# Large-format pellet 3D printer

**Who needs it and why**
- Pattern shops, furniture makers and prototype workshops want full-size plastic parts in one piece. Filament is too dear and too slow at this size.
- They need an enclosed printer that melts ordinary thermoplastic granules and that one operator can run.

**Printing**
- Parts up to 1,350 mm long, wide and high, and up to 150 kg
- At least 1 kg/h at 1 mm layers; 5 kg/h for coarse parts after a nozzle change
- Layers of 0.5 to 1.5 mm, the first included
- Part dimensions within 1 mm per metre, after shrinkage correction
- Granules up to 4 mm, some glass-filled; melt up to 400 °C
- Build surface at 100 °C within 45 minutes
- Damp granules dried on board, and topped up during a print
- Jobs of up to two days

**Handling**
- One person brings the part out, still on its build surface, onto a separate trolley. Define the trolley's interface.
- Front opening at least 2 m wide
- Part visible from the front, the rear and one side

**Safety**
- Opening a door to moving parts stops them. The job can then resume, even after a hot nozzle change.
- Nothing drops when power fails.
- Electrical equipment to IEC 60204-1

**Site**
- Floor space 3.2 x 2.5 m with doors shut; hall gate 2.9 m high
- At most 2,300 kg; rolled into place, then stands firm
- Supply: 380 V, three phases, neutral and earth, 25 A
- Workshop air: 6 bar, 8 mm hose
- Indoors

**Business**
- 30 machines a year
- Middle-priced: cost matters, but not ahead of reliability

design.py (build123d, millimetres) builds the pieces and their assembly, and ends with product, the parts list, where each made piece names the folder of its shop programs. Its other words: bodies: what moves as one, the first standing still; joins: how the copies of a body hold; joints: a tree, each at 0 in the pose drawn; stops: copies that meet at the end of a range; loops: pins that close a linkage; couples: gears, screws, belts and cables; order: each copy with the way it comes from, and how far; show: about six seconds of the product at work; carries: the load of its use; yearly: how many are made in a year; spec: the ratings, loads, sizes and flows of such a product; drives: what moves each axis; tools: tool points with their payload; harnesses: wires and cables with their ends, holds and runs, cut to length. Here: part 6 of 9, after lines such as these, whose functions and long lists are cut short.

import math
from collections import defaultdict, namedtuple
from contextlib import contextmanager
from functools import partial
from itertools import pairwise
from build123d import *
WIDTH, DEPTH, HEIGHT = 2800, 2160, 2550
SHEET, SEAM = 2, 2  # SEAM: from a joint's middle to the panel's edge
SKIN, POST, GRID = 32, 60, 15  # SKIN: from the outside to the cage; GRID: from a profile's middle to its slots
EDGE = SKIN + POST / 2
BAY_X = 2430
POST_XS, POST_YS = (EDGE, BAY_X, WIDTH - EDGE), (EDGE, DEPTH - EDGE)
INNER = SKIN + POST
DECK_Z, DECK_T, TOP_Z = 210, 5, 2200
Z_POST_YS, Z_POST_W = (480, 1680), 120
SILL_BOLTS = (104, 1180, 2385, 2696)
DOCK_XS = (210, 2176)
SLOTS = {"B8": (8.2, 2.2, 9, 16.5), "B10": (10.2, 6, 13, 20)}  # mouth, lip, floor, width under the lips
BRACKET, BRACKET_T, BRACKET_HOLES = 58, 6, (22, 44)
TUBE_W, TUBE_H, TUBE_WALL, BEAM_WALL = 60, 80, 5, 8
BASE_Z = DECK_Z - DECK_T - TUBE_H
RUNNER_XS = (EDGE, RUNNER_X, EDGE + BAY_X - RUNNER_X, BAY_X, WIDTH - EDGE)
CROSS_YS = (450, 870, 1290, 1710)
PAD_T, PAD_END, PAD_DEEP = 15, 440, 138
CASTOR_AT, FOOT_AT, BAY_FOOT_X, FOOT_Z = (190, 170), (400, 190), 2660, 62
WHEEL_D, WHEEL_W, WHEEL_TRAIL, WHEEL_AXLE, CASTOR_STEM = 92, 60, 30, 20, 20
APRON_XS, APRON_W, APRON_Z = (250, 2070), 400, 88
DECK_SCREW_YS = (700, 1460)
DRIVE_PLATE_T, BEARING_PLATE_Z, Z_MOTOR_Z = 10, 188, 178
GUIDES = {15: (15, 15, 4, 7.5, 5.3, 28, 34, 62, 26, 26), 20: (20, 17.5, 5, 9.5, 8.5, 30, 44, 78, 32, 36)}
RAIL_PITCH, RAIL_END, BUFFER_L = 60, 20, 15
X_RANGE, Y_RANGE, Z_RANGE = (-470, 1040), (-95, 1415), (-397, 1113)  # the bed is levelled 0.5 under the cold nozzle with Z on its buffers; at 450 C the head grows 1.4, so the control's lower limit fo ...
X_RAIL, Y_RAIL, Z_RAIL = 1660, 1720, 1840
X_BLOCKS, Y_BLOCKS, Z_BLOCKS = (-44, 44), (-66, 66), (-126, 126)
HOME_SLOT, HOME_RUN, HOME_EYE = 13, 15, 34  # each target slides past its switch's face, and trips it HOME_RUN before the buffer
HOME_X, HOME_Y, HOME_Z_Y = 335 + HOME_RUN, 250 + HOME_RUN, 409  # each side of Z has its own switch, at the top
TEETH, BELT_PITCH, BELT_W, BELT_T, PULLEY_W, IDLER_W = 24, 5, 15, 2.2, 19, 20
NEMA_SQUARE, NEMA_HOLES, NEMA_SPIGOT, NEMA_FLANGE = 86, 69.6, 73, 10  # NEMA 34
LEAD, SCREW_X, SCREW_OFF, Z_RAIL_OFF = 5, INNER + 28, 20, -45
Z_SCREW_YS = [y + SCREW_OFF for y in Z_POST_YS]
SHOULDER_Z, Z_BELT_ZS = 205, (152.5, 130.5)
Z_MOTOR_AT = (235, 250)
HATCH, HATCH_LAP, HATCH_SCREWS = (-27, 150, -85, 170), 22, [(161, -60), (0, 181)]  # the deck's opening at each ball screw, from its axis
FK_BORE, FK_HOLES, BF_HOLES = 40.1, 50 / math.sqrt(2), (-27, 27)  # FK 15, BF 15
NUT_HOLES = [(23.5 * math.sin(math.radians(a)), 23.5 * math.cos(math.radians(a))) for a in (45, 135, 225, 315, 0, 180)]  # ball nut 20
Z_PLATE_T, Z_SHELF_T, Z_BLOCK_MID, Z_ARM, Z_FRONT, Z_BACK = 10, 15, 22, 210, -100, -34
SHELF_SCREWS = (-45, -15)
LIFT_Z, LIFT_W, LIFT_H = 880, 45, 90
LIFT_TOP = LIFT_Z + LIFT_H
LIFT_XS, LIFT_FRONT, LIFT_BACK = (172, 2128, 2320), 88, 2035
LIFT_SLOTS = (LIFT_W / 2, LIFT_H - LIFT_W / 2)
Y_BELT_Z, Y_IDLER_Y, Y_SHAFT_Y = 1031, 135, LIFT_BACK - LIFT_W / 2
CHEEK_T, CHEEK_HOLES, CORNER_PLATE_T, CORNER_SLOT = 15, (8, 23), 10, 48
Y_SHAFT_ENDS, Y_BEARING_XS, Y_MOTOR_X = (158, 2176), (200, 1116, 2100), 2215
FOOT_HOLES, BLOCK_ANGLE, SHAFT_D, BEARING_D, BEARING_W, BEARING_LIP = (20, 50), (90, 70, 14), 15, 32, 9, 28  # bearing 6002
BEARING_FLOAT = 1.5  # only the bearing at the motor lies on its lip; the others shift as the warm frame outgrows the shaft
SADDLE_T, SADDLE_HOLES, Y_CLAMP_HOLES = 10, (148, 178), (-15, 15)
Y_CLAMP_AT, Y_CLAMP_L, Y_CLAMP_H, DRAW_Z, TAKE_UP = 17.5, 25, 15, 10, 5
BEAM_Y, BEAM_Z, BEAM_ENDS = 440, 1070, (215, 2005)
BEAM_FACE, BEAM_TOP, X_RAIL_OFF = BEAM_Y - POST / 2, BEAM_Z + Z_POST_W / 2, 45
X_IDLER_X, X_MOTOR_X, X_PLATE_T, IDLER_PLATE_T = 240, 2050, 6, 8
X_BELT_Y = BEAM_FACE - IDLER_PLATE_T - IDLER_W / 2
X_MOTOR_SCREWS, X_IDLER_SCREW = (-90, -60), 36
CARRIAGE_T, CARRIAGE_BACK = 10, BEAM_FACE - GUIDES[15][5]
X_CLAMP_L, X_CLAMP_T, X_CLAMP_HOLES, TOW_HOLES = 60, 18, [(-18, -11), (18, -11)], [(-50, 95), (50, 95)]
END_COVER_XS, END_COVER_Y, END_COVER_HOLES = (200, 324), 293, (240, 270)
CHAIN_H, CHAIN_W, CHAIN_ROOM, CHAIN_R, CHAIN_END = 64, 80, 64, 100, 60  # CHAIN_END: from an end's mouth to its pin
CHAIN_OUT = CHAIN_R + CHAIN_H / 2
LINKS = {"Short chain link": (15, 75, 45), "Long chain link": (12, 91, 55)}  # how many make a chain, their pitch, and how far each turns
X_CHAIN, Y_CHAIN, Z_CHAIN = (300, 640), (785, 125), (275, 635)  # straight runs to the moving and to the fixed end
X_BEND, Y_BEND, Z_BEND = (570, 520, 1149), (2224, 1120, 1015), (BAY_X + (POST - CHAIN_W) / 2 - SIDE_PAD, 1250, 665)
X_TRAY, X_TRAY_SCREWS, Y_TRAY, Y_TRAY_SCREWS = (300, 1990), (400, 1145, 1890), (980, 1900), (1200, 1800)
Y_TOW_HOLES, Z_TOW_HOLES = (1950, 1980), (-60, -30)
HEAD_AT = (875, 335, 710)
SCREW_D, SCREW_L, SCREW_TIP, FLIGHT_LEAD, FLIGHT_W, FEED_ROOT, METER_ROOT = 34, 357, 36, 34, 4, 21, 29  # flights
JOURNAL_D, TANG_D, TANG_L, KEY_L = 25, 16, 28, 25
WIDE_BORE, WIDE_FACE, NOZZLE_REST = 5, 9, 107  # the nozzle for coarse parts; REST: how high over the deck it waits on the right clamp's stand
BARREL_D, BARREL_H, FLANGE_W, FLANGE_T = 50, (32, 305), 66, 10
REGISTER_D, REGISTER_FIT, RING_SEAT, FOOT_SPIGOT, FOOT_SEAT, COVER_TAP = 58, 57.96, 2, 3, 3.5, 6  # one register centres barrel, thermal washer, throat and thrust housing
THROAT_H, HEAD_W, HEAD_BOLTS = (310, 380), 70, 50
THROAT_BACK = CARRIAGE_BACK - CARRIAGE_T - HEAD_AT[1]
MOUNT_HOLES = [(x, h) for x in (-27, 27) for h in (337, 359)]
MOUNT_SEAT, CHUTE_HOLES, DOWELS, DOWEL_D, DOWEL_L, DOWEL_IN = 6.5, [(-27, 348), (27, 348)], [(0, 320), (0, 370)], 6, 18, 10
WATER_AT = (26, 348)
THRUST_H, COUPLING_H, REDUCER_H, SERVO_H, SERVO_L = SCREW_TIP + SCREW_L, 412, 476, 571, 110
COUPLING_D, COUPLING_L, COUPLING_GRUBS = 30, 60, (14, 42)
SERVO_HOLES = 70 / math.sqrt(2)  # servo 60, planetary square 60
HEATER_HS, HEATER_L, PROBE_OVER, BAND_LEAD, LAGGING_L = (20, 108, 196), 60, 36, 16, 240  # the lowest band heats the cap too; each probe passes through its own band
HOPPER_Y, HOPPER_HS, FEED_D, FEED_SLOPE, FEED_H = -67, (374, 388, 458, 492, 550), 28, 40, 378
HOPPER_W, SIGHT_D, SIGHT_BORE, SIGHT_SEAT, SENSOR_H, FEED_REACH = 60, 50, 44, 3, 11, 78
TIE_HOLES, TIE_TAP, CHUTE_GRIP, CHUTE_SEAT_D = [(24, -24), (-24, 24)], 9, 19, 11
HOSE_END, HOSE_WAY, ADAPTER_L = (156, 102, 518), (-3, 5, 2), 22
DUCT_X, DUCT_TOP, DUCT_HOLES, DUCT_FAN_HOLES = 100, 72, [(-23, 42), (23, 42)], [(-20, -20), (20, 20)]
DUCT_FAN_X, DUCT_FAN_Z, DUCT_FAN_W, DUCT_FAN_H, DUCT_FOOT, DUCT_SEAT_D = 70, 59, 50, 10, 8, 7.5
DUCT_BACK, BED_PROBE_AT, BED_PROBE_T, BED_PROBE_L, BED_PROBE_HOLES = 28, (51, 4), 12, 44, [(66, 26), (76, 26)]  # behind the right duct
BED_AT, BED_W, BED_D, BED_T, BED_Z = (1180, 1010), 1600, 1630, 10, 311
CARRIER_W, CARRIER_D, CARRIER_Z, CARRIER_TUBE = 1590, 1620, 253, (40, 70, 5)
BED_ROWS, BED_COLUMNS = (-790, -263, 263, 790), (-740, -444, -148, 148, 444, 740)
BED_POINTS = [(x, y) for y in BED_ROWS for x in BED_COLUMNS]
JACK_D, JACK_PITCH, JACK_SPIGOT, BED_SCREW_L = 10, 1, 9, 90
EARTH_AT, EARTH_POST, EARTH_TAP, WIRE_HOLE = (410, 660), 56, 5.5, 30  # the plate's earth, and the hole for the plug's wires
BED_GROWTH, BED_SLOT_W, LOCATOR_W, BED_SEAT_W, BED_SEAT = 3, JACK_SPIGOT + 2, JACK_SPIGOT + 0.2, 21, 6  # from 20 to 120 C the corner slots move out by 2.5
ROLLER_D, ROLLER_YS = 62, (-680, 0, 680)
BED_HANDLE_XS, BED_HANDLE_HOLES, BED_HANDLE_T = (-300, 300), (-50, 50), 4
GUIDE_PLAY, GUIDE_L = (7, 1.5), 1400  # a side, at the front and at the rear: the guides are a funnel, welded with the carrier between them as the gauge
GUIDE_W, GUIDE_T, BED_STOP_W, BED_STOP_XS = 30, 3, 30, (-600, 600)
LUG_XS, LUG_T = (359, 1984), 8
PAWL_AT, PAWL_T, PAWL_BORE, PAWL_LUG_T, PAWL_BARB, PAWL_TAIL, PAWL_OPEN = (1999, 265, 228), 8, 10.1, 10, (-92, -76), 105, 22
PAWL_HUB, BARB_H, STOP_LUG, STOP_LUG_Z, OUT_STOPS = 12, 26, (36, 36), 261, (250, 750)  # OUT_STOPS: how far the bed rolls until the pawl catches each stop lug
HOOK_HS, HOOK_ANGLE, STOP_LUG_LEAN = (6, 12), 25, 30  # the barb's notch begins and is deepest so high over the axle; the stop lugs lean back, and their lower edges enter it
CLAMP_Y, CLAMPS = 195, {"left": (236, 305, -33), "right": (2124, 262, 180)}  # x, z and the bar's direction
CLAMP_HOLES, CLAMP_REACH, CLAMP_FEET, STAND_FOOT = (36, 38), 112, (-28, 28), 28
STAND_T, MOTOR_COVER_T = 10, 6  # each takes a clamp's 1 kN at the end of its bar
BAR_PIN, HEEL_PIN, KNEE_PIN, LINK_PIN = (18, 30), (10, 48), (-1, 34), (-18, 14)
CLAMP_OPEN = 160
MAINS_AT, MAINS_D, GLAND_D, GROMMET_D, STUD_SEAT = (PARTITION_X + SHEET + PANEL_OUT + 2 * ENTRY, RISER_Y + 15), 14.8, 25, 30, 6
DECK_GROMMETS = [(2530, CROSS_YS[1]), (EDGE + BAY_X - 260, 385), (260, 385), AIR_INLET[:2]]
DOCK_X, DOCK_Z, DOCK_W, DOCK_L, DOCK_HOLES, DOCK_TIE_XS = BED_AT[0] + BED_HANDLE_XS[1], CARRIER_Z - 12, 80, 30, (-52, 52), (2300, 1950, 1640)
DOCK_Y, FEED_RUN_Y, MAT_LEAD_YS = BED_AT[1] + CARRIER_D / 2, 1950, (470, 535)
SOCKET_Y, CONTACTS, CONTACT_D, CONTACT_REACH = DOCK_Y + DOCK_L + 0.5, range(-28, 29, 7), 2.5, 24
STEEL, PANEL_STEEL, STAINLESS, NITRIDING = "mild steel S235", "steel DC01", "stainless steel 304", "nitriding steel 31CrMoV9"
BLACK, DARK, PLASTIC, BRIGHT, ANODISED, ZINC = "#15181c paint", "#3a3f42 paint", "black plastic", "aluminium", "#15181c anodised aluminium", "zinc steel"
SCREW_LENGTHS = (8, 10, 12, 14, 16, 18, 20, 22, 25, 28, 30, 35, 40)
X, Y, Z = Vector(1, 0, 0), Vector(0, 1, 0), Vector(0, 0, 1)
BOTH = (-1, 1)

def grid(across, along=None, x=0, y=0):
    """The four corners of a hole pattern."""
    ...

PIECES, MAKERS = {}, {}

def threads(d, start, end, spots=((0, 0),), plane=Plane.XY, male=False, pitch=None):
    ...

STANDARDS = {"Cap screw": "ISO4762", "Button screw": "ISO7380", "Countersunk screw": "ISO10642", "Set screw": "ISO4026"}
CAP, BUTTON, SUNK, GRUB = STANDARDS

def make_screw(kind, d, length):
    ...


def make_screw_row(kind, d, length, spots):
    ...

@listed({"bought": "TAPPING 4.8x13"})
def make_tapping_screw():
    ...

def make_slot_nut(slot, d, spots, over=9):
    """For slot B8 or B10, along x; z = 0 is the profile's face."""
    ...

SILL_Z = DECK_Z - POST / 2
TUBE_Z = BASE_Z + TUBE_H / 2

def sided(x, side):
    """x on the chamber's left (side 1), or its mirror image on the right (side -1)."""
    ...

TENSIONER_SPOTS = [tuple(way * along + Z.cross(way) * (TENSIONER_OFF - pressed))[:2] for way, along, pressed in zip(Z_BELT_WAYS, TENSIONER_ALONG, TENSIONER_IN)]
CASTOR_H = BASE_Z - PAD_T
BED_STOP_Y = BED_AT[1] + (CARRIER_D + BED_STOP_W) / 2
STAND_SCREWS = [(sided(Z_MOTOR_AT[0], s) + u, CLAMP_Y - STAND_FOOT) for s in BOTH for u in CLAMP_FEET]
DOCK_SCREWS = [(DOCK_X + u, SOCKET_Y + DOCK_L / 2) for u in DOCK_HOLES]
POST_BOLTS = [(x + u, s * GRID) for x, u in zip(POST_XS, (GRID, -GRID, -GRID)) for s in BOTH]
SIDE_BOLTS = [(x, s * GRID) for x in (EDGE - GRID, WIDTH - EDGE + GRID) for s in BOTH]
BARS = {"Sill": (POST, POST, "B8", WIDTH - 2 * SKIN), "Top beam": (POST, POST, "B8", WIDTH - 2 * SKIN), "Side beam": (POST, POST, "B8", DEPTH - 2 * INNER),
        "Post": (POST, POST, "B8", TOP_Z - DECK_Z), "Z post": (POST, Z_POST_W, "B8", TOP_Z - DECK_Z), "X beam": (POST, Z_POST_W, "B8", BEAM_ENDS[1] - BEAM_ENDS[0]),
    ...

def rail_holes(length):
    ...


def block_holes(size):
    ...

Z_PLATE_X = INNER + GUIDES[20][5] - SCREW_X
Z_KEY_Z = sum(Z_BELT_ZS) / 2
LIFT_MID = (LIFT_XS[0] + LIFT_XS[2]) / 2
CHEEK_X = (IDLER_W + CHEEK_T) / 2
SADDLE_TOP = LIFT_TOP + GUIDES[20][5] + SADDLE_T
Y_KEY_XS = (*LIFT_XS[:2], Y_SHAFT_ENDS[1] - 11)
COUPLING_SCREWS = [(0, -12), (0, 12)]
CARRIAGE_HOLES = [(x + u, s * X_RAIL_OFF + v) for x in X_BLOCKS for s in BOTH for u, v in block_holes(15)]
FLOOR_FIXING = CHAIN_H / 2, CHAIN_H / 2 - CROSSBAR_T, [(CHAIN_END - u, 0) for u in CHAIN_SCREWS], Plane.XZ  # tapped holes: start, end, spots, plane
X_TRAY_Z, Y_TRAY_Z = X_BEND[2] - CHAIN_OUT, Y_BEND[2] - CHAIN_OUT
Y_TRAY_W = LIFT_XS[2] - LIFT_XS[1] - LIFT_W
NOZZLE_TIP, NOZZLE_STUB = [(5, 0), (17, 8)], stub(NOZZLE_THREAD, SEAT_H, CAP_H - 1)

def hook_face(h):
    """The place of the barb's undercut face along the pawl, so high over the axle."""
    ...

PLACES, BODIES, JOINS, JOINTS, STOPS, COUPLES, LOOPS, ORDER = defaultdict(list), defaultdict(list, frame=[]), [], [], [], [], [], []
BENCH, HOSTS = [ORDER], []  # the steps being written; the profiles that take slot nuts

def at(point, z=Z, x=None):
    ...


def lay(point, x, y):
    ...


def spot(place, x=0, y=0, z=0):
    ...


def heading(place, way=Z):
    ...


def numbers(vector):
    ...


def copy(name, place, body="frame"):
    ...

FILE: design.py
def copies(name):
    piece = MAKERS[name]()
    return [place * piece for place in PLACES[name]]


def step(names, way=Z, travel=150, **how):
    BENCH[-1].append({"put": names, **(how or {"from": numbers(way), "travel": travel})})
    return names


def put(name, place, body="frame", way=Z, travel=150, **how):
    return step([copy(name, place, body)], way, travel, **how)[0]


def join(kind, first, *others):
    JOINS.extend([first, other, kind] for other in others)


@contextmanager
def group(name, way=Z, travel=150, **how):
    """What is put inside is built aside, and goes in as one."""
    BENCH.append([])
    yield BENCH[-1]
    ORDER.append({"group": name, "steps": BENCH.pop()})
    step(["@" + name], way, travel, **how)


def put_bar(name, place, body="frame", way=Z, travel=150):
    """A slotted profile; its nuts are slid in before it is fitted."""
    with group(f"{name} {len(PLACES[name]) + 1} with nuts", way, travel) as steps:
        HOSTS.append((place, BARS[name], steps))
        return put(name, place, body)


def screws(kind, d, length, points, way, body="frame", clear=2, **how):
    """way: where the heads look; clear: how far over their seats the tips start."""
    size = f"M{d}x{length}"
    name = f"{kind} {size}"
    PIECES[name], MAKERS[name] = {"bought": f"{STANDARDS[kind]} {size}"}, partial(make_screw, kind, d, length)
    return step([copy(name, at(p, way), body) for p in points], way, length + clear, **how)


def screws_on(place, kind, d, length, spots, z, body="frame", side=1, clear=2, **how):
    return screws(kind, d, length, [spot(place, u, v, z) for u, v in spots], heading(place) * side, body, clear, **how)


def screw_row(place, kind, d, length, spots, z, body, clear=2):
    name = f"Row of {len(spots)} screws M{d}x{length}"
    PIECES[name] = {"bought": f"{len(spots)} {kind.lower()}s M{d} x {length}, {STANDARDS[kind]}", "material": "bolt steel 23MnB4", "finish": "blackened steel",
                    "threads": threads(d, 0, -length, spots, male=True)}
    MAKERS[name] = partial(make_screw_row, kind, d, length, spots)
    put(name, place * Pos(0, 0, z), body, heading(place), length + clear)


def tapping_screws(place, spots, z):
    step([copy("Tapping screw", place * Pos(u, v, z)) for u, v in spots], heading(place), 15)


def flange_screws(place, d, length, pitch, z, body):
    """Four screws round a neck, two from each side."""
    for pair in (grid(pitch)[:2], grid(pitch)[2:]):
        screws_on(place, CAP, d, length, pair, z, body)


def slot_nut(d, points, way, body="frame", over=9):
    """One nut or nut strip under points that lie on one slot. Gives the depth of that slot."""
    def holds(place, w, h, _, length):
        return all(abs(v) < size / 2 + 0.1 for v, size in zip(spot(place.inverse(), *(points[0] - way)), (length, w, h)))
    place, (_, _, slot, length), steps = next(host for host in HOSTS if holds(host[0], *host[1]))
    along = (points[-1] - points[0]).normalized() if len(points) > 1 else heading(place, X)
    spots = tuple(round((p - points[0]).length, 1) for p in points)
    name = f"Slot nut {slot} M{d}" + f" x {spots[-1] + 2 * over:.0f}" * (len(points) > 1)
    PIECES[name] = {"bought": f"slot nut for slot {slot}, {len(spots)} x M{d}, {spots[-1] + 2 * over:.0f} long", "material": STEEL, "finish": ZINC,
                    "threads": threads(d, -0.6, 1 - SLOTS[slot][2], [(u, 0) for u in spots])}
    MAKERS[name] = partial(make_slot_nut, slot, d, spots, over)
    if len(steps) == 1:
        steps.append({"put": [], "from": numbers(heading(place, X)), "travel": length})
    steps[1]["put"].append(copy(name, at(points[0], way, along), body))
    return SLOTS[slot][2]


def slot_screws(kind, d, grip, rows, way, body="frame", clear=2):
    """Screws into slot nuts; each row, a point or a list of points on the profile's face, has one nut."""
    rows = [[Vector(p) for p in (row if isinstance(row, list) else [row])] for row in rows]
    floor = min(slot_nut(d, row, way, body) for row in rows)
    return screws(kind, d, max(n for n in SCREW_LENGTHS if n <= grip + floor - 0.5), [p + way * grip for row in rows for p in row], way, body, clear)


def joint(name, kind, on, point, axis, **more):
    """The body that it moves has the joint's name."""
    JOINTS.append({"name": name, "type": kind, "on": on, "moves": name, "at": numbers(point), "axis": numbers(axis), **more})


def put_guide(name, size, length, place, body, blocks, moving, buffers=True, facing=1):
    """A rail on its nut strip, blocks at these points, and a buffer at each end. facing: -1 turns the blocks' nipples to the other side.
    Gives the blocks and the buffers."""
    _, h, d, _, deep = GUIDES[size][:5]
    up, along, row = heading(place), heading(place, X), rail_holes(length)
    ends = [s * (length + BUFFER_L) / 2 for s in BOTH]
    floor = slot_nut(d, [spot(place, u) for u in (ends[0], *row, ends[1])], up, body, BUFFER_L / 2)
    screw = max(n for n in SCREW_LENGTHS if n <= h - deep + floor - 0.5)
    put(name, place, body, up)
    screw_row(place, CAP, d, screw, [(u, 0) for u in row], h - deep, body, 70)
    riders = [put(f"Guide block {size}", at(p, up, along * facing), moving, along, round((spot(place, length / 2) - Vector(p)).length) + 42) for p in blocks]
    if not buffers:
        return riders, []
    stops = step([copy(f"Rail buffer {size}", place * Pos(u, 0), body) for u in ends], up, 40)
    screws_on(place, CAP, d, screw, [(u, 0) for u in ends], h - deep, body, clear=70)
    return riders, stops


def end_stops(axis, travel, guide):
    STOPS.extend({"joint": axis, "at": end, "between": [rider, stop]} for end, rider, stop in zip(travel, *guide))


def put_pulley(bore, place, body, travel=60):
    """It comes from its own +z over the shaft's key, and a set screw holds it."""
    name = put(f"Pulley {bore}", place, body, heading(place), travel)
    screws(GRUB, 5, 8, [spot(place, bore / 2 + 8)], heading(place, X), body, 18)
    return name


def put_belt(name, first, second, axis, body):
    return put(name, at(first, axis, (Vector(second) - Vector(first)).normalized()), body, in_place="wound")


def put_bracket(corner, first, second, reaches=BRACKET_HOLES[1:], into="nut"):
    """Its legs run from the corner along first and second; the first is screwed into a nut of its own, a shared strip or the deck."""
    corner, across = Vector(corner), first.cross(second)
    off = Vector(*[-abs(v) * GRID for v in across])
    put("Corner bracket", lay(corner, first, second), way=(first + second).normalized(), travel=40)
    for along, out, thread in ((first, second, into), (second, first, "nut")):
        if thread == "nut":
            slot_nut(6, [corner + off + along * u for u in BRACKET_HOLES], out, over=19)
        screws(CAP, 6, 10 if thread == "deck" else 14, [corner + off + along * u + out * BRACKET_T for u in reaches], out, clear=BRACKET)


SIDES = {1: "left", -1: "right"}
ENDS = {1: 0, -1: DEPTH}  # the way inward from the front and from the back


def build_base():
    with group("base"):
        beams = [put("Base beam", at((WIDTH / 2, y + e * (INNER + TUBE_W / 2), TUBE_Z), Z, X * e)) for e, y in ENDS.items()]
        runners = [put("Base runner", at((x, DEPTH / 2, TUBE_Z), Z, Y if x > WIDTH / 2 else -Y)) for x in RUNNER_XS]
        for runner in runners:
            join("weld", runner, *beams)
        for y in CROSS_YS:
            join("weld", put("Base cross tube", at(((EDGE + BAY_X) / 2, y, TUBE_Z))), *runners[1:3])
        for s, pair in zip(SIDES, (runners[:2], runners[2:4])):
            for y in Z_SCREW_YS:
                join("weld", put("Z bearing plate", lay((sided(SCREW_X, s), y, BEARING_PLATE_Z - DRIVE_PLATE_T / 2), X * s, Y)), *pair)
            join("weld", put("Z motor plate", lay((sided(Z_MOTOR_AT[0], s), Z_MOTOR_AT[1], Z_MOTOR_Z - DRIVE_PLATE_T / 2), X * s, Y)), *pair)
            for (e, y), beam in zip(ENDS.items(), beams):
                join("weld", put("Castor pad", lay((sided(SKIN, s), y + e * INNER, BASE_Z - PAD_T / 2), X * s, Y * e), way=-Z, travel=50), beam, *pair)
        for (e, y), beam in zip(ENDS.items(), beams):
            join("weld", put("Foot pad", lay((WIDTH - SKIN, y + e * INNER, BASE_Z - PAD_T / 2), -X, Y * e), way=-Z, travel=50), beam, runners[4])
        join("weld", beams[0], *step([copy("Dock apron", at((x, INNER - SHEET / 2, APRON_Z), -Y)) for x in APRON_XS], -Y))
    for e, y in ENDS.items():
        for s in SIDES:
            x, v = sided(CASTOR_AT[0], s), y + e * CASTOR_AT[1]
            step([copy("Castor fork", at((x, v, CASTOR_H))), copy("Castor wheel", at((x - WHEEL_TRAIL, v, WHEEL_D / 2), Y))], -Z, 40)
        step([copy("Levelling foot", at((x, y + e * FOOT_AT[1], FOOT_Z))) for x in (FOOT_AT[0], sided(FOOT_AT[0], -1), BAY_FOOT_X)], -Z, 100)
    for s, side in SIDES.items():
        for y, end in zip(Z_SCREW_YS, ("front", "rear")):
            place = at((sided(SCREW_X, s), y, BEARING_PLATE_Z))
            step([copy("Fixed bearing housing", place), copy("Fixed bearing ring", place * Pos(0, 0, SHOULDER_Z - BEARING_PLATE_Z), f"{side} {end} z screw")])
            screws_on(place, CAP, 5, 18, grid(FK_HOLES), 9)
        place = at((sided(Z_MOTOR_AT[0], s), Z_MOTOR_AT[1], Z_MOTOR_Z), -Z, Y)
        with group(f"{side} z motor with pulley"):
            step([copy("Z motor case", place), copy("Z motor shaft", place * Rot(0, 0, 90), f"{side} z motor")])
            put_pulley(14, place * Pos(0, 0, Z_MOTOR_Z - Z_BELT_ZS[0]), f"{side} z motor")
        screws_on(place, CAP, 6, 20, grid(NEMA_HOLES), -NEMA_FLANGE, side=-1)
    with group("deck"):
        deck = put("Deck", at((WIDTH / 2, DEPTH / 2, DECK_Z - DECK_T / 2)))
        join("weld", deck, put("Earth stud", at((MAINS_AT[0] + 60, MAINS_AT[1] - 50, DECK_Z), Z, -X)))
        join("weld", deck, *step([copy("Bed stop", at((BED_AT[0] + x, BED_STOP_Y, DECK_Z))) for x in BED_STOP_XS]))
        splay = math.degrees(math.atan2(GUIDE_PLAY[0] - GUIDE_PLAY[1], GUIDE_L))
        guides = [at((BED_AT[0] + s * (CARRIER_W + sum(GUIDE_PLAY)) / 2, BED_AT[1], DECK_Z), Z, (X * s).rotate(Axis.Z, s * splay)) for s in BOTH]
        join("weld", deck, *step([copy("Bed guide", place) for place in guides]))
        join("weld", deck, put("Pawl lug", at(Vector(PAWL_AT) - X * PAWL_LUG_T, X)))
        join("weld", deck, put("Clamp stand", at((CLAMPS["right"][0], CLAMP_Y + STAND_T / 2, DECK_Z), -Y)))
        join("press", deck, *step([copy("Deck grommet", at((x, y, DECK_Z - DECK_T / 2))) for x, y in DECK_GROMMETS], Z, 20))
        put("Mains gland", at((*MAINS_AT, DECK_Z)))
        put("Gland nut", at((*MAINS_AT, DECK_Z - DECK_T), -Z), way=-Z)
    for y in DECK_SCREW_YS:
        screw_row(at((0, y, DECK_Z)), BUTTON, 6, 12, [(x, 0) for x in RUNNER_XS], 0, "frame")


def put_side_beam(x):
    z, bolts = TOP_Z + POST / 2, [(u, v) for u, v in SIDE_BOLTS if abs(u - x) < POST / 2]
    put_bar("Side beam", at((x, DEPTH / 2, z), Z, Y))
    if bolts:
        for e, y in ENDS.items():
            screws(CAP, 8, 70, [(u, y + e * (SKIN + SLOTS["B8"][2]), z + v) for u, v in bolts], Y * -e, clear=GRID)


def build_cage():
    post_z, beam_z, sunk = (DECK_Z + TOP_Z) / 2, TOP_Z + POST / 2, SLOTS["B8"][2]
    for e, y in zip(ENDS, POST_YS):
        put_bar("Sill", at((WIDTH / 2, y, SILL_Z)), way=Y * -e)
        screws(CAP, 8, 60, [(x, y - e * (POST / 2 - sunk), SILL_Z - GRID) for x in SILL_BOLTS], Y * -e, clear=GRID)
        for x in POST_XS:
            put_bar("Post", lay((x, y, post_z), Z, X))
        screws(CAP, 8, 70, [(x, y + v, DECK_Z - POST + sunk) for x, v in POST_BOLTS], -Z, clear=GRID)
        put_bar("Top beam", at((WIDTH / 2, y, beam_z)))
        screws(CAP, 8, 70, [(x, y + v, TOP_Z + POST - sunk) for x, v in POST_BOLTS], Z, clear=GRID)
    for x in DOCK_XS:
        put("Dock stop", at((x, EDGE - GRID, DECK_Z - POST - GRID)), way=-Y)
    slot_screws(CAP, 6, 2 * GRID - sunk, [(x, EDGE - GRID, DECK_Z - POST) for x in DOCK_XS], -Z, clear=GRID)
    for x in POST_XS[:2]:
        for y in Z_POST_YS:
            put_bar("Z post", lay((x, y, post_z), Z, X))
            put_bracket((x, y - Z_POST_W / 2, DECK_Z), -Y, Z, BRACKET_HOLES, "deck")
        put_side_beam(x)
    for s, x in zip(SIDES, POST_XS):
        for (e, y), post in zip(ENDS.items(), Z_POST_YS):
            row = sorted(v for u in BRACKET_HOLES for v in (post - Z_POST_W / 2 - u, y + e * (INNER + u)))
            slot_nut(6, [Vector(x - GRID, v, TOP_Z) for v in row], -Z)
            put_bracket((x, post - Z_POST_W / 2, TOP_Z), -Y, -Z, BRACKET_HOLES, "strip")
            put_bracket((x, y + e * INNER, TOP_Z), Y * e, -Z, into="strip")
            if s > 0:  # on the right the partition braces the posts
                put_bracket((x, y + e * INNER, DECK_Z), Y * e, Z, into="deck")
        put_bracket((sided(INNER, s), POST_YS[1], DECK_Z), X * s, Z)
        put_bracket((sided(INNER, s), POST_YS[1], TOP_Z), X * s, -Z)


def build_z_axis():
    joint("z axis", "slide", "frame", (INNER, Z_POST_YS[0] + Z_RAIL_OFF, LIFT_Z), Z, range=list(Z_RANGE))
    for k, (s, side) in enumerate(SIDES.items()):
        inward, face, x = X * s, sided(INNER, s), sided(SCREW_X, s)
        pulleys = []
        for y, end in zip(Z_SCREW_YS, ("front", "rear")):
            rotor, rail_y, mid = f"{side} {end} z screw", y - SCREW_OFF + Z_RAIL_OFF, LIFT_Z + Z_BLOCK_MID
            guide = put_guide("Z rail", 20, Z_RAIL, at((face, rail_y, mid + sum(Z_RANGE) / 2), inward, Z), "frame", [(face, rail_y, mid + z) for z in Z_BLOCKS], "z axis", end == "front", -s)
            if not STOPS:
                end_stops("z axis", Z_RANGE, guide)
            with group(f"{side} {end} z carriage", travel=2200):
                back = put("Z plate", lay((x + s * (Z_PLATE_X + Z_PLATE_T / 2), y, LIFT_Z), Y, Z), "z axis")
                shelf = put("Z shelf", lay((x, y, LIFT_Z - Z_SHELF_T / 2), inward, Y), "z axis", Y)
                join("weld", shelf, back)
                join("weld", put("Z gusset", lay((x, y + Z_FRONT + Z_PLATE_T / 2, LIFT_Z), inward, Z), "z axis", -Y), back, shelf)
                nut = at((x, y, LIFT_Z - Z_SHELF_T))
                unit = step([copy("Ball screw", at((x, y, SHOULDER_Z), Z, Y * -s), rotor), copy("Ball nut", nut, "z axis")], -Z, 1460)
                screws_on(nut, CAP, 6, 25, NUT_HOLES[:4], -10, "z axis", -1)
            for z in Z_BLOCKS:
                screw_row(at((x + s * Z_PLATE_X, rail_y, mid + z), inward, Z), CAP, 5, 16, block_holes(20), Z_PLATE_T, "z axis", Z_ARM)
            top = at((x, y, TOP_Z + GRID), Z, inward)
            join("press", step([copy("Support bearing housing", top), copy("Support bearing ring", top, rotor)])[1], unit[0])
            slot_screws(CAP, 6, 32, [[(face, y + v, TOP_Z + GRID) for v in BF_HOLES]], inward, clear=20)
            if end == "rear":  # whichever belt tears, both screws of this side stay held
                above = top * Pos(0, 0, 2 * GRID)
                join("glue", step([copy("Screw brake housing", above), copy("Screw brake hub", above, rotor)])[1], unit[0])
                slot_screws(CAP, 6, 32, [[(face, y + v, TOP_Z + 3 * GRID) for v in BF_HOLES]], inward, clear=20)
            put("Z key", at((x, y, Z_KEY_Z), Z, Y * -s), rotor, path=[[0, -10 * s, 0], [0, 0, -70]])
            pulleys += [put_pulley(12, at((x, y, z), -Z, inward), rotor) for z in Z_BELT_ZS[end == "rear":]]
            joint(rotor, "hinge", "frame", (x, y, SHOULDER_Z), Z)
            if end == "front":
                COUPLES.append({"follows": rotor, "drive": "z axis", "ratio": -360 / LEAD, "between": unit, "unit": True})
        motor = Vector(sided(Z_MOTOR_AT[0], s), Z_MOTOR_AT[1], Z_BELT_ZS[0])
        joint(f"{side} z motor", "hinge", "frame", motor, Z)
        short = put_belt("Z motor belt", (x, Z_SCREW_YS[0], Z_BELT_ZS[0]), motor, Z * s, "frame")
        long = put_belt("Z link belt", *[(x, y, Z_BELT_ZS[1]) for y in Z_SCREW_YS[::-1]], Z * s, "frame")
        for kind, y, z, (u, v), loop, driver in zip(("Short", "Long"), Z_SCREW_YS, Z_BELT_ZS, TENSIONER_SPOTS, (short, long), pulleys):
            roller, centre = f"{side} {kind.lower()} belt roller", (x + s * u, y + v)
            _, wheel = step([copy(f"{kind} tension stud", at((*centre, BEARING_PLATE_Z - DRIVE_PLATE_T))), copy("Tension roller", at((*centre, z)), roller)], -Z, 70)
            hatch, way_in = lay((x, y, DECK_Z + SHEET / 2), inward, Y), [[0, 0, 80], [300 * s, 0, 0], [0, 0, 300]]
            screws(CAP, 8, 22, [(*centre, BEARING_PLATE_Z)], Z, path=way_in)
            put("Deck hatch", hatch, path=way_in)
            screws_on(hatch, BUTTON, 6, 8, HATCH_SCREWS, s * SHEET / 2, side=s, path=way_in)
            joint(roller, "hinge", "frame", (*centre, z), Z)
            COUPLES.append({"follows": roller, "drive": f"{side} front z screw", "between": [wheel, driver], "belt": loop, "crossed": True})
        COUPLES.append({"follows": f"{side} z motor", "drive": f"{side} front z screw", "between": [f"Pulley 14-{k + 1}", pulleys[0]], "belt": short})
        COUPLES.append({"follows": f"{side} rear z screw", "drive": f"{side} front z screw", "between": [pulleys[2], pulleys[1]], "belt": long})


TURN_PER_MM = 360 / (TEETH * BELT_PITCH)


def build_lifting_frame():
    body, mid_z, front, sunk = "z axis", LIFT_Z + LIFT_H / 2, LIFT_FRONT - CORNER_PLATE_T, SLOTS["B10"][2]
    with group("lifting frame", -Y, DEPTH):
        for e, y in zip(ENDS, (LIFT_FRONT + LIFT_W / 2, Y_SHAFT_Y)):
            put_bar("Lift cross beam", at((LIFT_MID, y, mid_z), Z * e), body)
        for x in LIFT_XS:
            put_bar("Lift side beam", at((x, (LIFT_FRONT + LIFT_BACK) / 2, mid_z), Z, Y), body)
        screws(CAP, 12, 55, [(x, LIFT_BACK - sunk, LIFT_Z + z) for x in LIFT_XS for z in LIFT_SLOTS], Y, body, GRID)
        screws(CAP, 12, 55, [(LIFT_XS[2], LIFT_FRONT + sunk, LIFT_Z + z) for z in LIFT_SLOTS], -Y, body, GRID)
        for (s, side), x in zip(SIDES.items(), LIFT_XS):
            put("Corner plate", lay((x, LIFT_FRONT - CORNER_PLATE_T / 2, LIFT_Z), X * s, Z), body, -Y)
            screws(CAP, 12, 80, [(x, front, LIFT_Z + z) for z in LIFT_SLOTS], -Y, body)
            slot_screws(CAP, 8, CORNER_PLATE_T, [(x + s * CORNER_SLOT, LIFT_FRONT, LIFT_Z + z) for z in LIFT_SLOTS], -Y, body)
            for name, k in (("Tapped cheek", -s), ("Plain cheek", s)):
                put(name, lay((x + k * CHEEK_X, LIFT_FRONT, LIFT_TOP), Y, Z), body)
            screws(CAP, 5, 20, [(x + k * CHEEK_X, front, LIFT_TOP + z) for k in BOTH for z in CHEEK_HOLES], -Y, body)
            put("Idler", at((x, Y_IDLER_Y, Y_BELT_Z), X), f"{side} y idler")
            put("Long axle", at((x - s * IDLER_W / 2, Y_IDLER_Y, Y_BELT_Z), X * s), body, X * s)
            joint(f"{side} y idler", "hinge", body, (x, Y_IDLER_Y, Y_BELT_Z), X)
    slot_screws(CAP, 6, Z_SHELF_T, [[(x, y + v, LIFT_Z) for v in SHELF_SCREWS] for x in LIFT_XS[::2] for y in Z_SCREW_YS], -Z, body, 160)


def build_y_axis():
    body, line = "z axis", Vector(0, Y_SHAFT_Y, Y_BELT_Z)
    joint("y axis", "slide", body, (LIFT_XS[0], BEAM_Y, LIFT_TOP), Y, range=list(Y_RANGE))
    joint("y shaft", "hinge", body, line + X * Y_MOTOR_X, X)
    guides = [put_guide("Y rail", 20, Y_RAIL, at((x, BEAM_Y + sum(Y_RANGE) / 2, LIFT_TOP), Z, Y), body, [(x, BEAM_Y + v, LIFT_TOP) for v in Y_BLOCKS], "y axis")
              for x in LIFT_XS[:2]]
    end_stops("y axis", Y_RANGE, guides[0])
    feet = []
    with group("y shaft with bearings"):
        shaft = put("Y shaft", at(line + X * Y_SHAFT_ENDS[0], X, -Y), "y shaft")
        for x, s in ((Y_BEARING_XS[1], 1), (Y_BEARING_XS[0], 1), (Y_BEARING_XS[2], -1)):
            with group(f"shaft block at {x}", X * -s, 1100):
                housing = put("Shaft block", at((x, Y_SHAFT_Y, LIFT_TOP), Z, X * s), body)
                seat = at(line + X * (x - s * BLOCK_ANGLE[2] / 2 - BEARING_FLOAT * (s < 0)), X * s)
                rings = step([copy("Shaft bearing outer", seat, body), copy("Shaft bearing inner", seat, "y shaft")], X * -s)
            join("press", rings[0], housing)
            join("glue", rings[1], shaft)
            feet.append([(x + s * u, Y_SHAFT_Y, LIFT_TOP) for u in FOOT_HOLES])
        step([copy("Y key", at(line + X * x, X, -Y), "y shaft") for x in Y_KEY_XS], -Y, 30)
        pulleys = [put_pulley(15, at(line + X * x, X * -s, Z * -s), "y shaft", 80) for s, x in zip(SIDES, LIFT_XS)]
    slot_screws(CAP, 6, BLOCK_ANGLE[2], feet, Z, body)
    coupling, motor = at(line + X * (Y_SHAFT_ENDS[1] + 1), X, Z), at(line + X * Y_MOTOR_X, -X, -Y)
    put("Y coupling", coupling, "y shaft", X, 40)
    put("Y motor bracket", at((Y_MOTOR_X, Y_SHAFT_Y, LIFT_TOP), Z, X), body)
    slot_screws(BUTTON, 6, 5, [[(Y_MOTOR_X + u, Y_SHAFT_Y, LIFT_TOP) for u in FOOT_HOLES]], Z, body)
    step([copy("Stepper case", motor, body), copy("Stepper shaft", motor, "y shaft")], X, 45)
    screws_on(motor, CAP, 6, 16, grid(NEMA_HOLES), -NEMA_FLANGE, body, -1)
    screws(GRUB, 5, 8, [spot(coupling, bore / 2 + 8, *hole) for bore, hole in zip((15, 14), COUPLING_SCREWS)], Z, "y shaft")
    for k, ((s, side), x) in enumerate(zip(SIDES.items(), LIFT_XS)):
        put("Saddle", lay((x, BEAM_Y, SADDLE_TOP - SADDLE_T / 2), X * s, Y), "y axis")
        for y in Y_BLOCKS:
            screw_row(at((x, BEAM_Y + y, SADDLE_TOP), Z, Y), CAP, 5, 16, block_holes(20), 0, "y axis")
        loop = put_belt("Y belt", (x, Y_IDLER_Y, Y_BELT_Z), line + X * x, X, body)
        for name, y in (("Y belt tensioner", BEAM_Y - Y_CLAMP_AT), ("Y belt clamp", BEAM_Y + Y_CLAMP_AT)):
            clamp = put(name, at((x, y, SADDLE_TOP)), "y axis", path=[[0, 0, 12], [s * 80, 0, 0]])
            screws(CAP, 5, 22, [(x + u, y, SADDLE_TOP + Y_CLAMP_H) for u in Y_CLAMP_HOLES], Z, "y axis")
        screws(CAP, 5, 45, [(x, BEAM_Y - Y_CLAMP_AT - Y_CLAMP_L / 2, SADDLE_TOP + DRAW_Z)], -Y, "y axis")
        if not k:
            COUPLES.append({"follows": "y shaft", "drive": "y axis", "ratio": TURN_PER_MM, "between": [pulleys[k], clamp], "belt": loop})
        COUPLES.append({"follows": f"{side} y idler", "drive": "y shaft", "between": [f"Idler-{k + 1}", pulleys[k]], "belt": loop})


def build_x_axis():
    body, x0 = "y axis", HEAD_AT[0]
    joint("x axis", "slide", body, (x0, BEAM_FACE, BEAM_Z), X, range=list(X_RANGE))
    with group("x beam with guides"):
        put_bar("X beam", at((sum(BEAM_ENDS) / 2, BEAM_Y, BEAM_Z)), body)
        for s in BOTH:
            z = BEAM_Z + s * X_RAIL_OFF
            guide = put_guide("X rail", 15, X_RAIL, at((x0 + sum(X_RANGE) / 2, BEAM_FACE, z), -Y), body, [(x0 + u, BEAM_FACE, z) for u in X_BLOCKS], "x axis", s > 0, -s)
    slot_screws(CAP, 6, SADDLE_T, [[(x + s * u, BEAM_Y + k * GRID, SADDLE_TOP) for u in SADDLE_HOLES] for s, x in zip(SIDES, LIFT_XS) for k in BOTH], -Z, body)
    end_stops("x axis", X_RANGE, guide)
    motor, wheel, idler = at((X_MOTOR_X, BEAM_FACE, BEAM_Z), -Y), Vector(X_MOTOR_X, X_BELT_Y, BEAM_Z), Vector(X_IDLER_X, X_BELT_Y, BEAM_Z)
    put("X motor plate", motor * Pos(0, 0, X_PLATE_T / 2), body, -Y)
    slot_screws(BUTTON, 6, X_PLATE_T, [[(X_MOTOR_X + u, BEAM_FACE, BEAM_Z + s * GRID) for u in X_MOTOR_SCREWS] for s in BOTH], -Y, body)
    step([copy("Stepper case", motor, body), copy("Stepper shaft", motor * Rot(0, 0, 180), "x motor")], Y)
    screws_on(motor, CAP, 6, 16, grid(NEMA_HOLES), -NEMA_FLANGE, body, -1, 100)
    driver = put_pulley(14, at(wheel, -Y, Z), "x motor")
    put("X idler plate", at((X_IDLER_X, BEAM_FACE - IDLER_PLATE_T / 2, BEAM_Z), -Y), body, -Y)
    slot_screws(SUNK, 6, IDLER_PLATE_T, [(X_IDLER_X + X_IDLER_SCREW, BEAM_FACE, BEAM_Z + s * GRID) for s in BOTH], -Y, body)
    follower = put("Idler", at(idler, -Y), "x idler", -Y)
    put("Short axle", at((X_IDLER_X, BEAM_FACE - IDLER_PLATE_T, BEAM_Z), -Y), body, -Y)
    loop = put_belt("X belt", idler, wheel, Y, body)
    put("X end cover", at((END_COVER_XS[0], END_COVER_Y, BEAM_TOP), -Y), body, travel=220)
    slot_screws(BUTTON, 6, SHEET, [[(x, BEAM_Y - GRID, BEAM_TOP) for x in END_COVER_HOLES]], Z, body)
    back = at((x0, CARRIAGE_BACK, BEAM_Z), -Y)
    with group("carriage", -Y):
        put("Carriage plate", back * Pos(0, 0, CARRIAGE_T / 2), "x axis")
        clamp = put("X belt clamp", back, "x axis", Y)
        screws_on(back, CAP, 4, 16, X_CLAMP_HOLES, 5.5, "x axis")
        put("X tow bracket", at(back.position), "x axis", Y)
        screws_on(back, BUTTON, 6, 12, TOW_HOLES, -3, "x axis", -1)
    screw_row(back, CAP, 4, 12, CARRIAGE_HOLES, 5.5, "x axis")
    joint("x motor", "hinge", body, wheel, -Y)
    joint("x idler", "hinge", body, idler, -Y)
    COUPLES.append({"follows": "x motor", "drive": "x axis", "ratio": TURN_PER_MM, "between": [driver, clamp], "belt": loop})
    COUPLES.append({"follows": "x idler", "drive": "x motor", "between": [follower, driver], "belt": loop})


def head(h=0, x=0, y=0):
    return Vector(HEAD_AT) + Vector(x, y, h)


def build_head():
    body = "x axis"
    with group("head", path=[[0, -20, 0], [0, 0, 700]]):
        throat = put("Feed throat", at(head(THROAT_H[0])), body)
        join("press", throat, *step([copy("Head dowel", at(head(h, x, THROAT_BACK - DOWEL_IN), Y), body) for x, h in DOWELS], Y, 30))
        put("Thermal washer", at(head(BARREL_H[1] - RING_SEAT)), body, -Z)
        barrel = put("Barrel", at(head(BARREL_H[0])), body, -Z)
        screws_on(at(head(BARREL_H[1] - FLANGE_T)), CAP, 6, 25, grid(HEAD_BOLTS), 0, body, -1)
        put("Extruder screw", at(head(SCREW_TIP)), "extruder", travel=400)
        seal = put("Screw seal", at(head(THROAT_H[1] - FOOT_SPIGOT)), body)
        step([copy("Thrust shaft washer", at(head(THRUST_H)), "extruder"), copy("Thrust housing washer", at(head(THRUST_H)), body)])
        put("Screw key", at(head(COUPLING_H + TANG_L / 2)), "extruder", X)
        join("press", seal, put("Thrust housing", at(head(THROAT_H[1])), body))
        flange_screws(at(head(THROAT_H[1])), 6, 20, HEAD_BOLTS, FLANGE_T, body)
        put("Screw coupling", at(head(COUPLING_H)), "extruder")
        reducer, servo = at(head(REDUCER_H)), at(head(SERVO_H))
        gears = step([copy("Reducer input", reducer, "servo"), copy("Reducer output", reducer, "extruder"), copy("Reducer case", reducer, body)])
        flange_screws(reducer, 5, 20, SERVO_HOLES, 8, body)
        screws(GRUB, 5, 6, [head(COUPLING_H + h, -14) for h in COUPLING_GRUBS], -X, "extruder")
        step([copy("Servo case", servo, body), copy("Servo shaft", servo, "servo")])
        flange_screws(servo, 5, 18, SERVO_HOLES, 8, body)
        put("Barrel cap", at(head()), body, -Z)
        for h in HEATER_HS[::-1]:
            join("clamp", put("Band heater", at(head(h)), body, -Z, 260), barrel)
        put("Barrel insulation", at(head(HEATER_HS[0] - 2)), body, -Z, 260)
        join("tie", "Barrel insulation-1", "Band heater-2")
        step([copy("Thermocouple", at(head(h + PROBE_OVER, 0, BARREL_D / 2), Y), body) for h in HEATER_HS], Y)
        put("Nozzle", at(head()), body, -Z)
        put("Barrel cover", at(head()), body, -Y)
        for s in BOTH:
            put("Coolant elbow", at(head(WATER_AT[1], s * HEAD_W / 2, WATER_AT[0]), X * s, Z), body, X * s)
            screws(BUTTON, 4, 10, [head(BARREL_H[1] - COVER_TAP, s * HEAD_W / 2)], X * s, body)
            duct = at(head(), Z, X * s)
            put("Probe duct" if s > 0 else "Air duct", duct, body, X * s)
            screws(CAP, 4, 60, [head(h, s * (HEAD_W / 2 + 56), y) for y, h in DUCT_HOLES], X * s, body)
            put("Part fan", duct * Pos(DUCT_FAN_X, 0, DUCT_FAN_Z), body)
            screws(CAP, 3, 16, [spot(duct, DUCT_FAN_X + u, v, DUCT_FAN_Z + DUCT_FAN_H) for u, v in DUCT_FAN_HOLES], Z, body, path=[[0, 0, 30], [100 * s, 0, 0]])
        put("Bed probe", at(head()), body, Y)
        screws(CAP, 4, 20, [head(h, x, DUCT_BACK + BED_PROBE_T) for x, h in BED_PROBE_HOLES], Y, body)
    screws(CAP, 6, 75, [head(h, x, MOUNT_SEAT - HEAD_W / 2) for x, h in MOUNT_HOLES], -Y, body, 10)
    put("Feed chute", at(head(THROAT_H[0])), body, -Y, 60)
    screws(CAP, 5, 30, [head(h, x, -HEAD_W / 2 - CHUTE_GRIP) for x, h in CHUTE_HOLES], -Y, body, 50)
    levels = [at(head(h, 0, HOPPER_Y)) for h in HOPPER_HS]
    for name, level in zip(("Hopper funnel", "Sight tube", "Hopper cap"), levels):
        put(name, level, body)
    screws_on(levels[2], CAP, 4, 100, TIE_HOLES, 8, body)
    put("Level sensor", at(spot(levels[2], HOPPER_W / 2, 0, SENSOR_H), X), body, X, 40)
    with group("air separator"):
        separator = put("Air separator", levels[3], body)
        join("press", put("Vent screen", levels[3], body, -Z), separator)
    clip = put("Hose clip", levels[4], body)
    onward = Vector(HOSE_WAY).normalized()
    cuff = at(head() + Vector(HOSE_END), onward, onward.cross(Z))
    adapter = put("Hose adapter", cuff, body, -onward, 30)
    far_clip = put("Hose clip", cuff * Pos(0, 0, -12), body, -onward, 30)
    spiral = put("Pellet hose", levels[4], body, in_place="threaded")
    join("press", spiral, separator, adapter)
    JOINS.extend([band, spiral, "clamp"] for band in (clip, far_clip))
    joint("extruder", "hinge", body, head(THRUST_H), Z)
    joint("servo", "hinge", body, head(SERVO_H), Z)
    COUPLES.append({"follows": "servo", "drive": "extruder", "ratio": 50, "between": gears[:2], "unit": True})


Chain = namedtuple("Chain", "bend runs link on sense")  # bend: its x points to the chain's ends, its y to the moving run; sense: the axis's way along that x

CHAINS = {"x axis": Chain(lay(X_BEND, X, Z), X_CHAIN, "Short chain link", "y axis", 1),
          "y axis": Chain(lay(Y_BEND, -Y, Z), Y_CHAIN, "Long chain link", "z axis", -1),
          "z axis": Chain(lay(Z_BEND, Z, -Y), Z_CHAIN, "Long chain link", "frame", 1)}


def chain_way(along):
    """The point so far along a chain from the start of its bend."""
    angle = min(max(along / CHAIN_R, 0), math.pi)
    return abs(along - angle * CHAIN_R) - CHAIN_R * math.sin(angle), -CHAIN_R * math.cos(angle)


def link_pins(axis, travel=0):
    """The chain's pins from its fixed end on, with the axis at this travel. The bend is shifted until the last pin meets the moving end."""
    _, (moving, fixed), link, _, sense = CHAINS[axis]
    (count, pitch, _), start = LINKS[link], CHAIN_END - fixed
    for _ in range(5):
        along, pins = start, [chain_way(start)]
        while len(pins) <= count:
            while abs(short := pitch - math.dist(chain_way(along), pins[-1])) > 1e-6:
                along += short
            pins.append(chain_way(along))
        start += (sense * travel + moving - fixed + pins[0][0] - pins[-1][0]) / 2
    return [Vector(x - pins[0][0] + fixed - CHAIN_END, y) for x, y in pins]


def link_bends(axis, travel=0):
    """The angle of each link to the one before it, by its hinge's name."""
    ways = [-X, *(b - a for a, b in pairwise(link_pins(axis, travel)))]
    return {f"{axis} link {k}": a.get_angle(b) for k, (a, b) in enumerate(pairwise(ways), 1)}


def put_chain(axis, fixing=FLOOR_FIXING, **way_in):
    """way_in: that of the moving end's screws."""
    def put_end(name, place, body, taps, grip, **how):
        face, _, spots, plane = taps
        put(name, place, body, in_place="threaded")
        screws_on(place * plane.location, BUTTON, 5, 8, spots, face + grip, body, **how)

    bend, _, link, before, _ = CHAINS[axis]
    pins, across = [spot(bend, *pin) for pin in link_pins(axis)], heading(bend, -Z)
    put_end("Chain fixed end", at(pins[0], -across, heading(bend, X)), before, fixing, SHEET)
    for (a, b), (name, angle) in zip(pairwise(pins), link_bends(axis).items()):
        put(link, at(a, across, b - a), name, in_place="threaded")
        joint(name, "hinge", before, a, across, range=numbers((-angle, LINKS[link][2] - angle)), limp=True)
        before = name
    put_end("Chain moving end", at(pins[-1], across, heading(bend, X)), axis, FLOOR_FIXING, 3, **way_in)
    LOOPS.append({"between": [before, axis], "at": numbers(pins[-1]), "axis": numbers(across)})


def build_chains():
    put("X chain tray", at((X_TRAY[0], BEAM_FACE + POST, X_TRAY_Z)), "y axis", Y)
    slot_screws(BUTTON, 5, SHEET, [[(x, BEAM_FACE + POST, BEAM_Z - GRID) for x in X_TRAY_SCREWS]], Y, "y axis")
    put_chain("x axis")
    put("Y chain tray", at((Y_BEND[0], Y_TRAY[0], Y_TRAY_Z)), "z axis")
    for s in BOTH:
        slot_screws(BUTTON, 6, SHEET, [[(Y_BEND[0] + s * Y_TRAY_W / 2, y, LIFT_Z + LIFT_SLOTS[0]) for y in Y_TRAY_SCREWS]], X * -s, "z axis")
    put("Y tow arm", at((Y_TOW_HOLES[0], BEAM_Y, BEAM_TOP)), "y axis")
    slot_screws(BUTTON, 6, 3, [[(x, BEAM_Y + GRID, BEAM_TOP) for x in Y_TOW_HOLES]], Z, "y axis")
    put_chain("y axis")
    tow = at((LIFT_XS[2] + LIFT_W / 2, Z_BEND[1] - CHAIN_OUT, LIFT_Z))
    put("Z tow bracket", tow, "z axis")
    slot_screws(BUTTON, 6, 3, [[spot(tow, 0, y, LIFT_SLOTS[0]) for y in Z_TOW_HOLES]], X, "z axis")


def build_home_switches():
    for seat, out, along, body, slid in (((HOME_X, BEAM_Y - GRID, BEAM_TOP), Z, -Y, "y axis", HOME_SLOT),
                                         ((LIFT_XS[1] - LIFT_W / 2, HOME_Y, LIFT_Z + LIFT_SLOTS[1]), -X, Z, "z axis", 0),
                                         *[((sided(INNER, s), HOME_Z_Y, TOP_Z + GRID), X * s, -Z, "frame", HOME_SLOT) for s in SIDES]):
        put("Z home switch" if body == "frame" else "Home switch", at(seat, out, along) * Pos(-slid, 0), body, out, 60)
        slot_screws(CAP, 5, 8, [seat], out, body, 60)


def build_bed():
    middle, (wide, high, _) = Vector(*BED_AT, 0), CARRIER_TUBE
    put("Bed socket", at((DOCK_X, SOCKET_Y, DECK_Z)))
    screws(BUTTON, 6, 8, [(x, y, DECK_Z + 3) for x, y in DOCK_SCREWS], Z)
    with group("bed", -Y, DEPTH):
        sides = [put("Carrier side", at(middle + (s * (CARRIER_W - wide) / 2, 0, CARRIER_Z), Z, Y * -s), "bed") for s in BOTH]
        tubes = [put("Carrier cross tube", at(middle + (0, y, CARRIER_Z), Z, X if y < 0 else -X), "bed") for y in BED_ROWS]
        for tube in tubes:
            join("weld", tube, *sides)
        for x, side in zip(LUG_XS, sides):
            join("weld", put("Clamp lug", at((x, BED_AT[1] - (CARRIER_D + LUG_T) / 2, CARRIER_Z), -Y), "bed", -Y), side)
        edge, facing = (v.rotate(Axis.X, -STOP_LUG_LEAN) for v in (Vector(0, -LUG_T, -STOP_LUG[1]) / 2, -Y))
        caught = PAWL_AT[1] + hook_face(STOP_LUG_Z + edge.Z - PAWL_AT[2]) - edge.Y
        lugs = [at((BED_AT[0] + (CARRIER_W + STOP_LUG[0]) / 2, caught + out, STOP_LUG_Z), facing) for out in OUT_STOPS]
        join("weld", sides[1], *step([copy("Stop lug", place, "bed") for place in lugs], X))
        join("weld", put("Earth stud", at((DOCK_X + 110, DOCK_Y - wide, DOCK_Z), -Y, -X), "bed", -Y, 30), tubes[-1])
        for s in BOTH:
            axles = [at(middle + (s * (CARRIER_W / 2 - wide), y, DECK_Z + ROLLER_D / 2), X * -s) for y in ROLLER_YS]
            step([copy("Bed roller", place, "bed") for place in axles], X * -s)
        for x in BED_HANDLE_XS:
            place = at(middle + (x, -CARRIER_D / 2, CARRIER_Z), -Y)
            put("Bed handle", place, "bed", -Y)
            screws_on(place, BUTTON, 5, 10, [(u, -12) for u in BED_HANDLE_HOLES], BED_HANDLE_T, "bed")
        plug = at((DOCK_X, DOCK_Y, DOCK_Z), Y)
        put("Bed plug", plug, "bed", Y)
        screws_on(plug, BUTTON, 5, 8, [(u, 0) for u in BED_HANDLE_HOLES], 2, "bed")
        join("press", put("Bed grommet", at((DOCK_X, DOCK_Y - wide, DOCK_Z), -Y), "bed", -Y, 60), tubes[-1])
        step([copy("Bed jack", at(middle + (x, y, CARRIER_Z + high / 2)), "bed") for x, y in BED_POINTS])
        with group("heated plate"):
            top = put("Bed plate", at(middle + Z * BED_Z), "bed")
            mats = step([copy(name, at(middle + Z * (BED_Z - BED_T)), "bed") for name in ("Inner heating mat", "Outer heating mat")], -Z)
            join("glue", top, *mats)
            join("glue", mats[1], *step([copy("Bed insulation", at(middle + (0, (a + b) / 2, BED_Z - BED_T - 2)), "bed") for a, b in zip(BED_ROWS, BED_ROWS[1:])], -Z))
            put("Earth post", at(middle + (*EARTH_AT, BED_Z - BED_T), -Z, -X), "bed", -Z)
        step([copy("Bed screw", at(middle + (x, y, BED_Z - BED_SEAT)), "bed") for x, y in BED_POINTS], Z, BED_SCREW_L + 10)
        join("glue", put("Build sheet", at(middle + Z * BED_Z), "bed"), top)
    for s in SIDES:
        put("Z motor cover", at((sided(Z_MOTOR_AT[0], s), CLAMP_Y, DECK_Z), -Y))
    screws(BUTTON, 6, 12, [(x, y, DECK_Z + MOTOR_COVER_T) for x, y in STAND_SCREWS], Z)
    for side, (x, z, angle) in CLAMPS.items():
        place, lever, bar, link = at((x, CLAMP_Y, z), -Y) * Rot(0, 0, angle), f"{side} clamp", f"{side} clamp bar", f"{side} clamp link"
        parts = step([copy(name, place, body) for name, body in (("Toggle base", "frame"), ("Toggle bar", bar), ("Toggle link", link), ("Toggle lever", lever), ("Toggle grip", lever))], -Y, 30)
        screws_on(place, BUTTON, 6, 10, grid(*CLAMP_HOLES), 3)
        axis = heading(place, Y)
        joint(bar, "hinge", "frame", spot(place, BAR_PIN[0], 0, BAR_PIN[1]), axis)
        joint(link, "hinge", "frame", spot(place, LINK_PIN[0], 0, LINK_PIN[1]), axis)
        joint(lever, "hinge", bar, spot(place, HEEL_PIN[0], 0, HEEL_PIN[1]), axis, range=[0, CLAMP_OPEN], holds_by="hand")
        STOPS.append({"joint": lever, "at": 0, "between": [parts[3], parts[0]]})
        LOOPS.append({"between": [lever, link], "at": numbers(spot(place, KNEE_PIN[0], 0, KNEE_PIN[1])), "axis": numbers(axis)})
    put("Wide nozzle", at((CLAMPS["right"][0], CLAMP_Y - NOZZLE_STUB[-1][1], DECK_Z + NOZZLE_REST), Y), way=-Y, travel=60)
    pawl = put("Bed pawl", at(PAWL_AT, X), "bed pawl", -Z, 60)
    put("Pawl axle", at(Vector(PAWL_AT) - X * (PAWL_LUG_T / 2), X), way=X, travel=30)
    joint("bed pawl", "hinge", "frame", PAWL_AT, X, range=[0, PAWL_OPEN], holds_by="load")
    STOPS.extend({"joint": "bed pawl", "at": angle, "between": [pawl, "Deck-1"]} for angle in (0, PAWL_OPEN))
    joint("bed", "slide", "frame", middle + Z * CARRIER_Z, -Y, range=[0, 1850], comes_out=True,
          after={"front left door": 100, "front right door": 100, "left clamp": CLAMP_OPEN, "right clamp": CLAMP_OPEN, "bed pawl": PAWL_OPEN})
    STOPS.append({"joint": "bed", "at": 0, "between": [tubes[-1], "Bed stop-1"]})
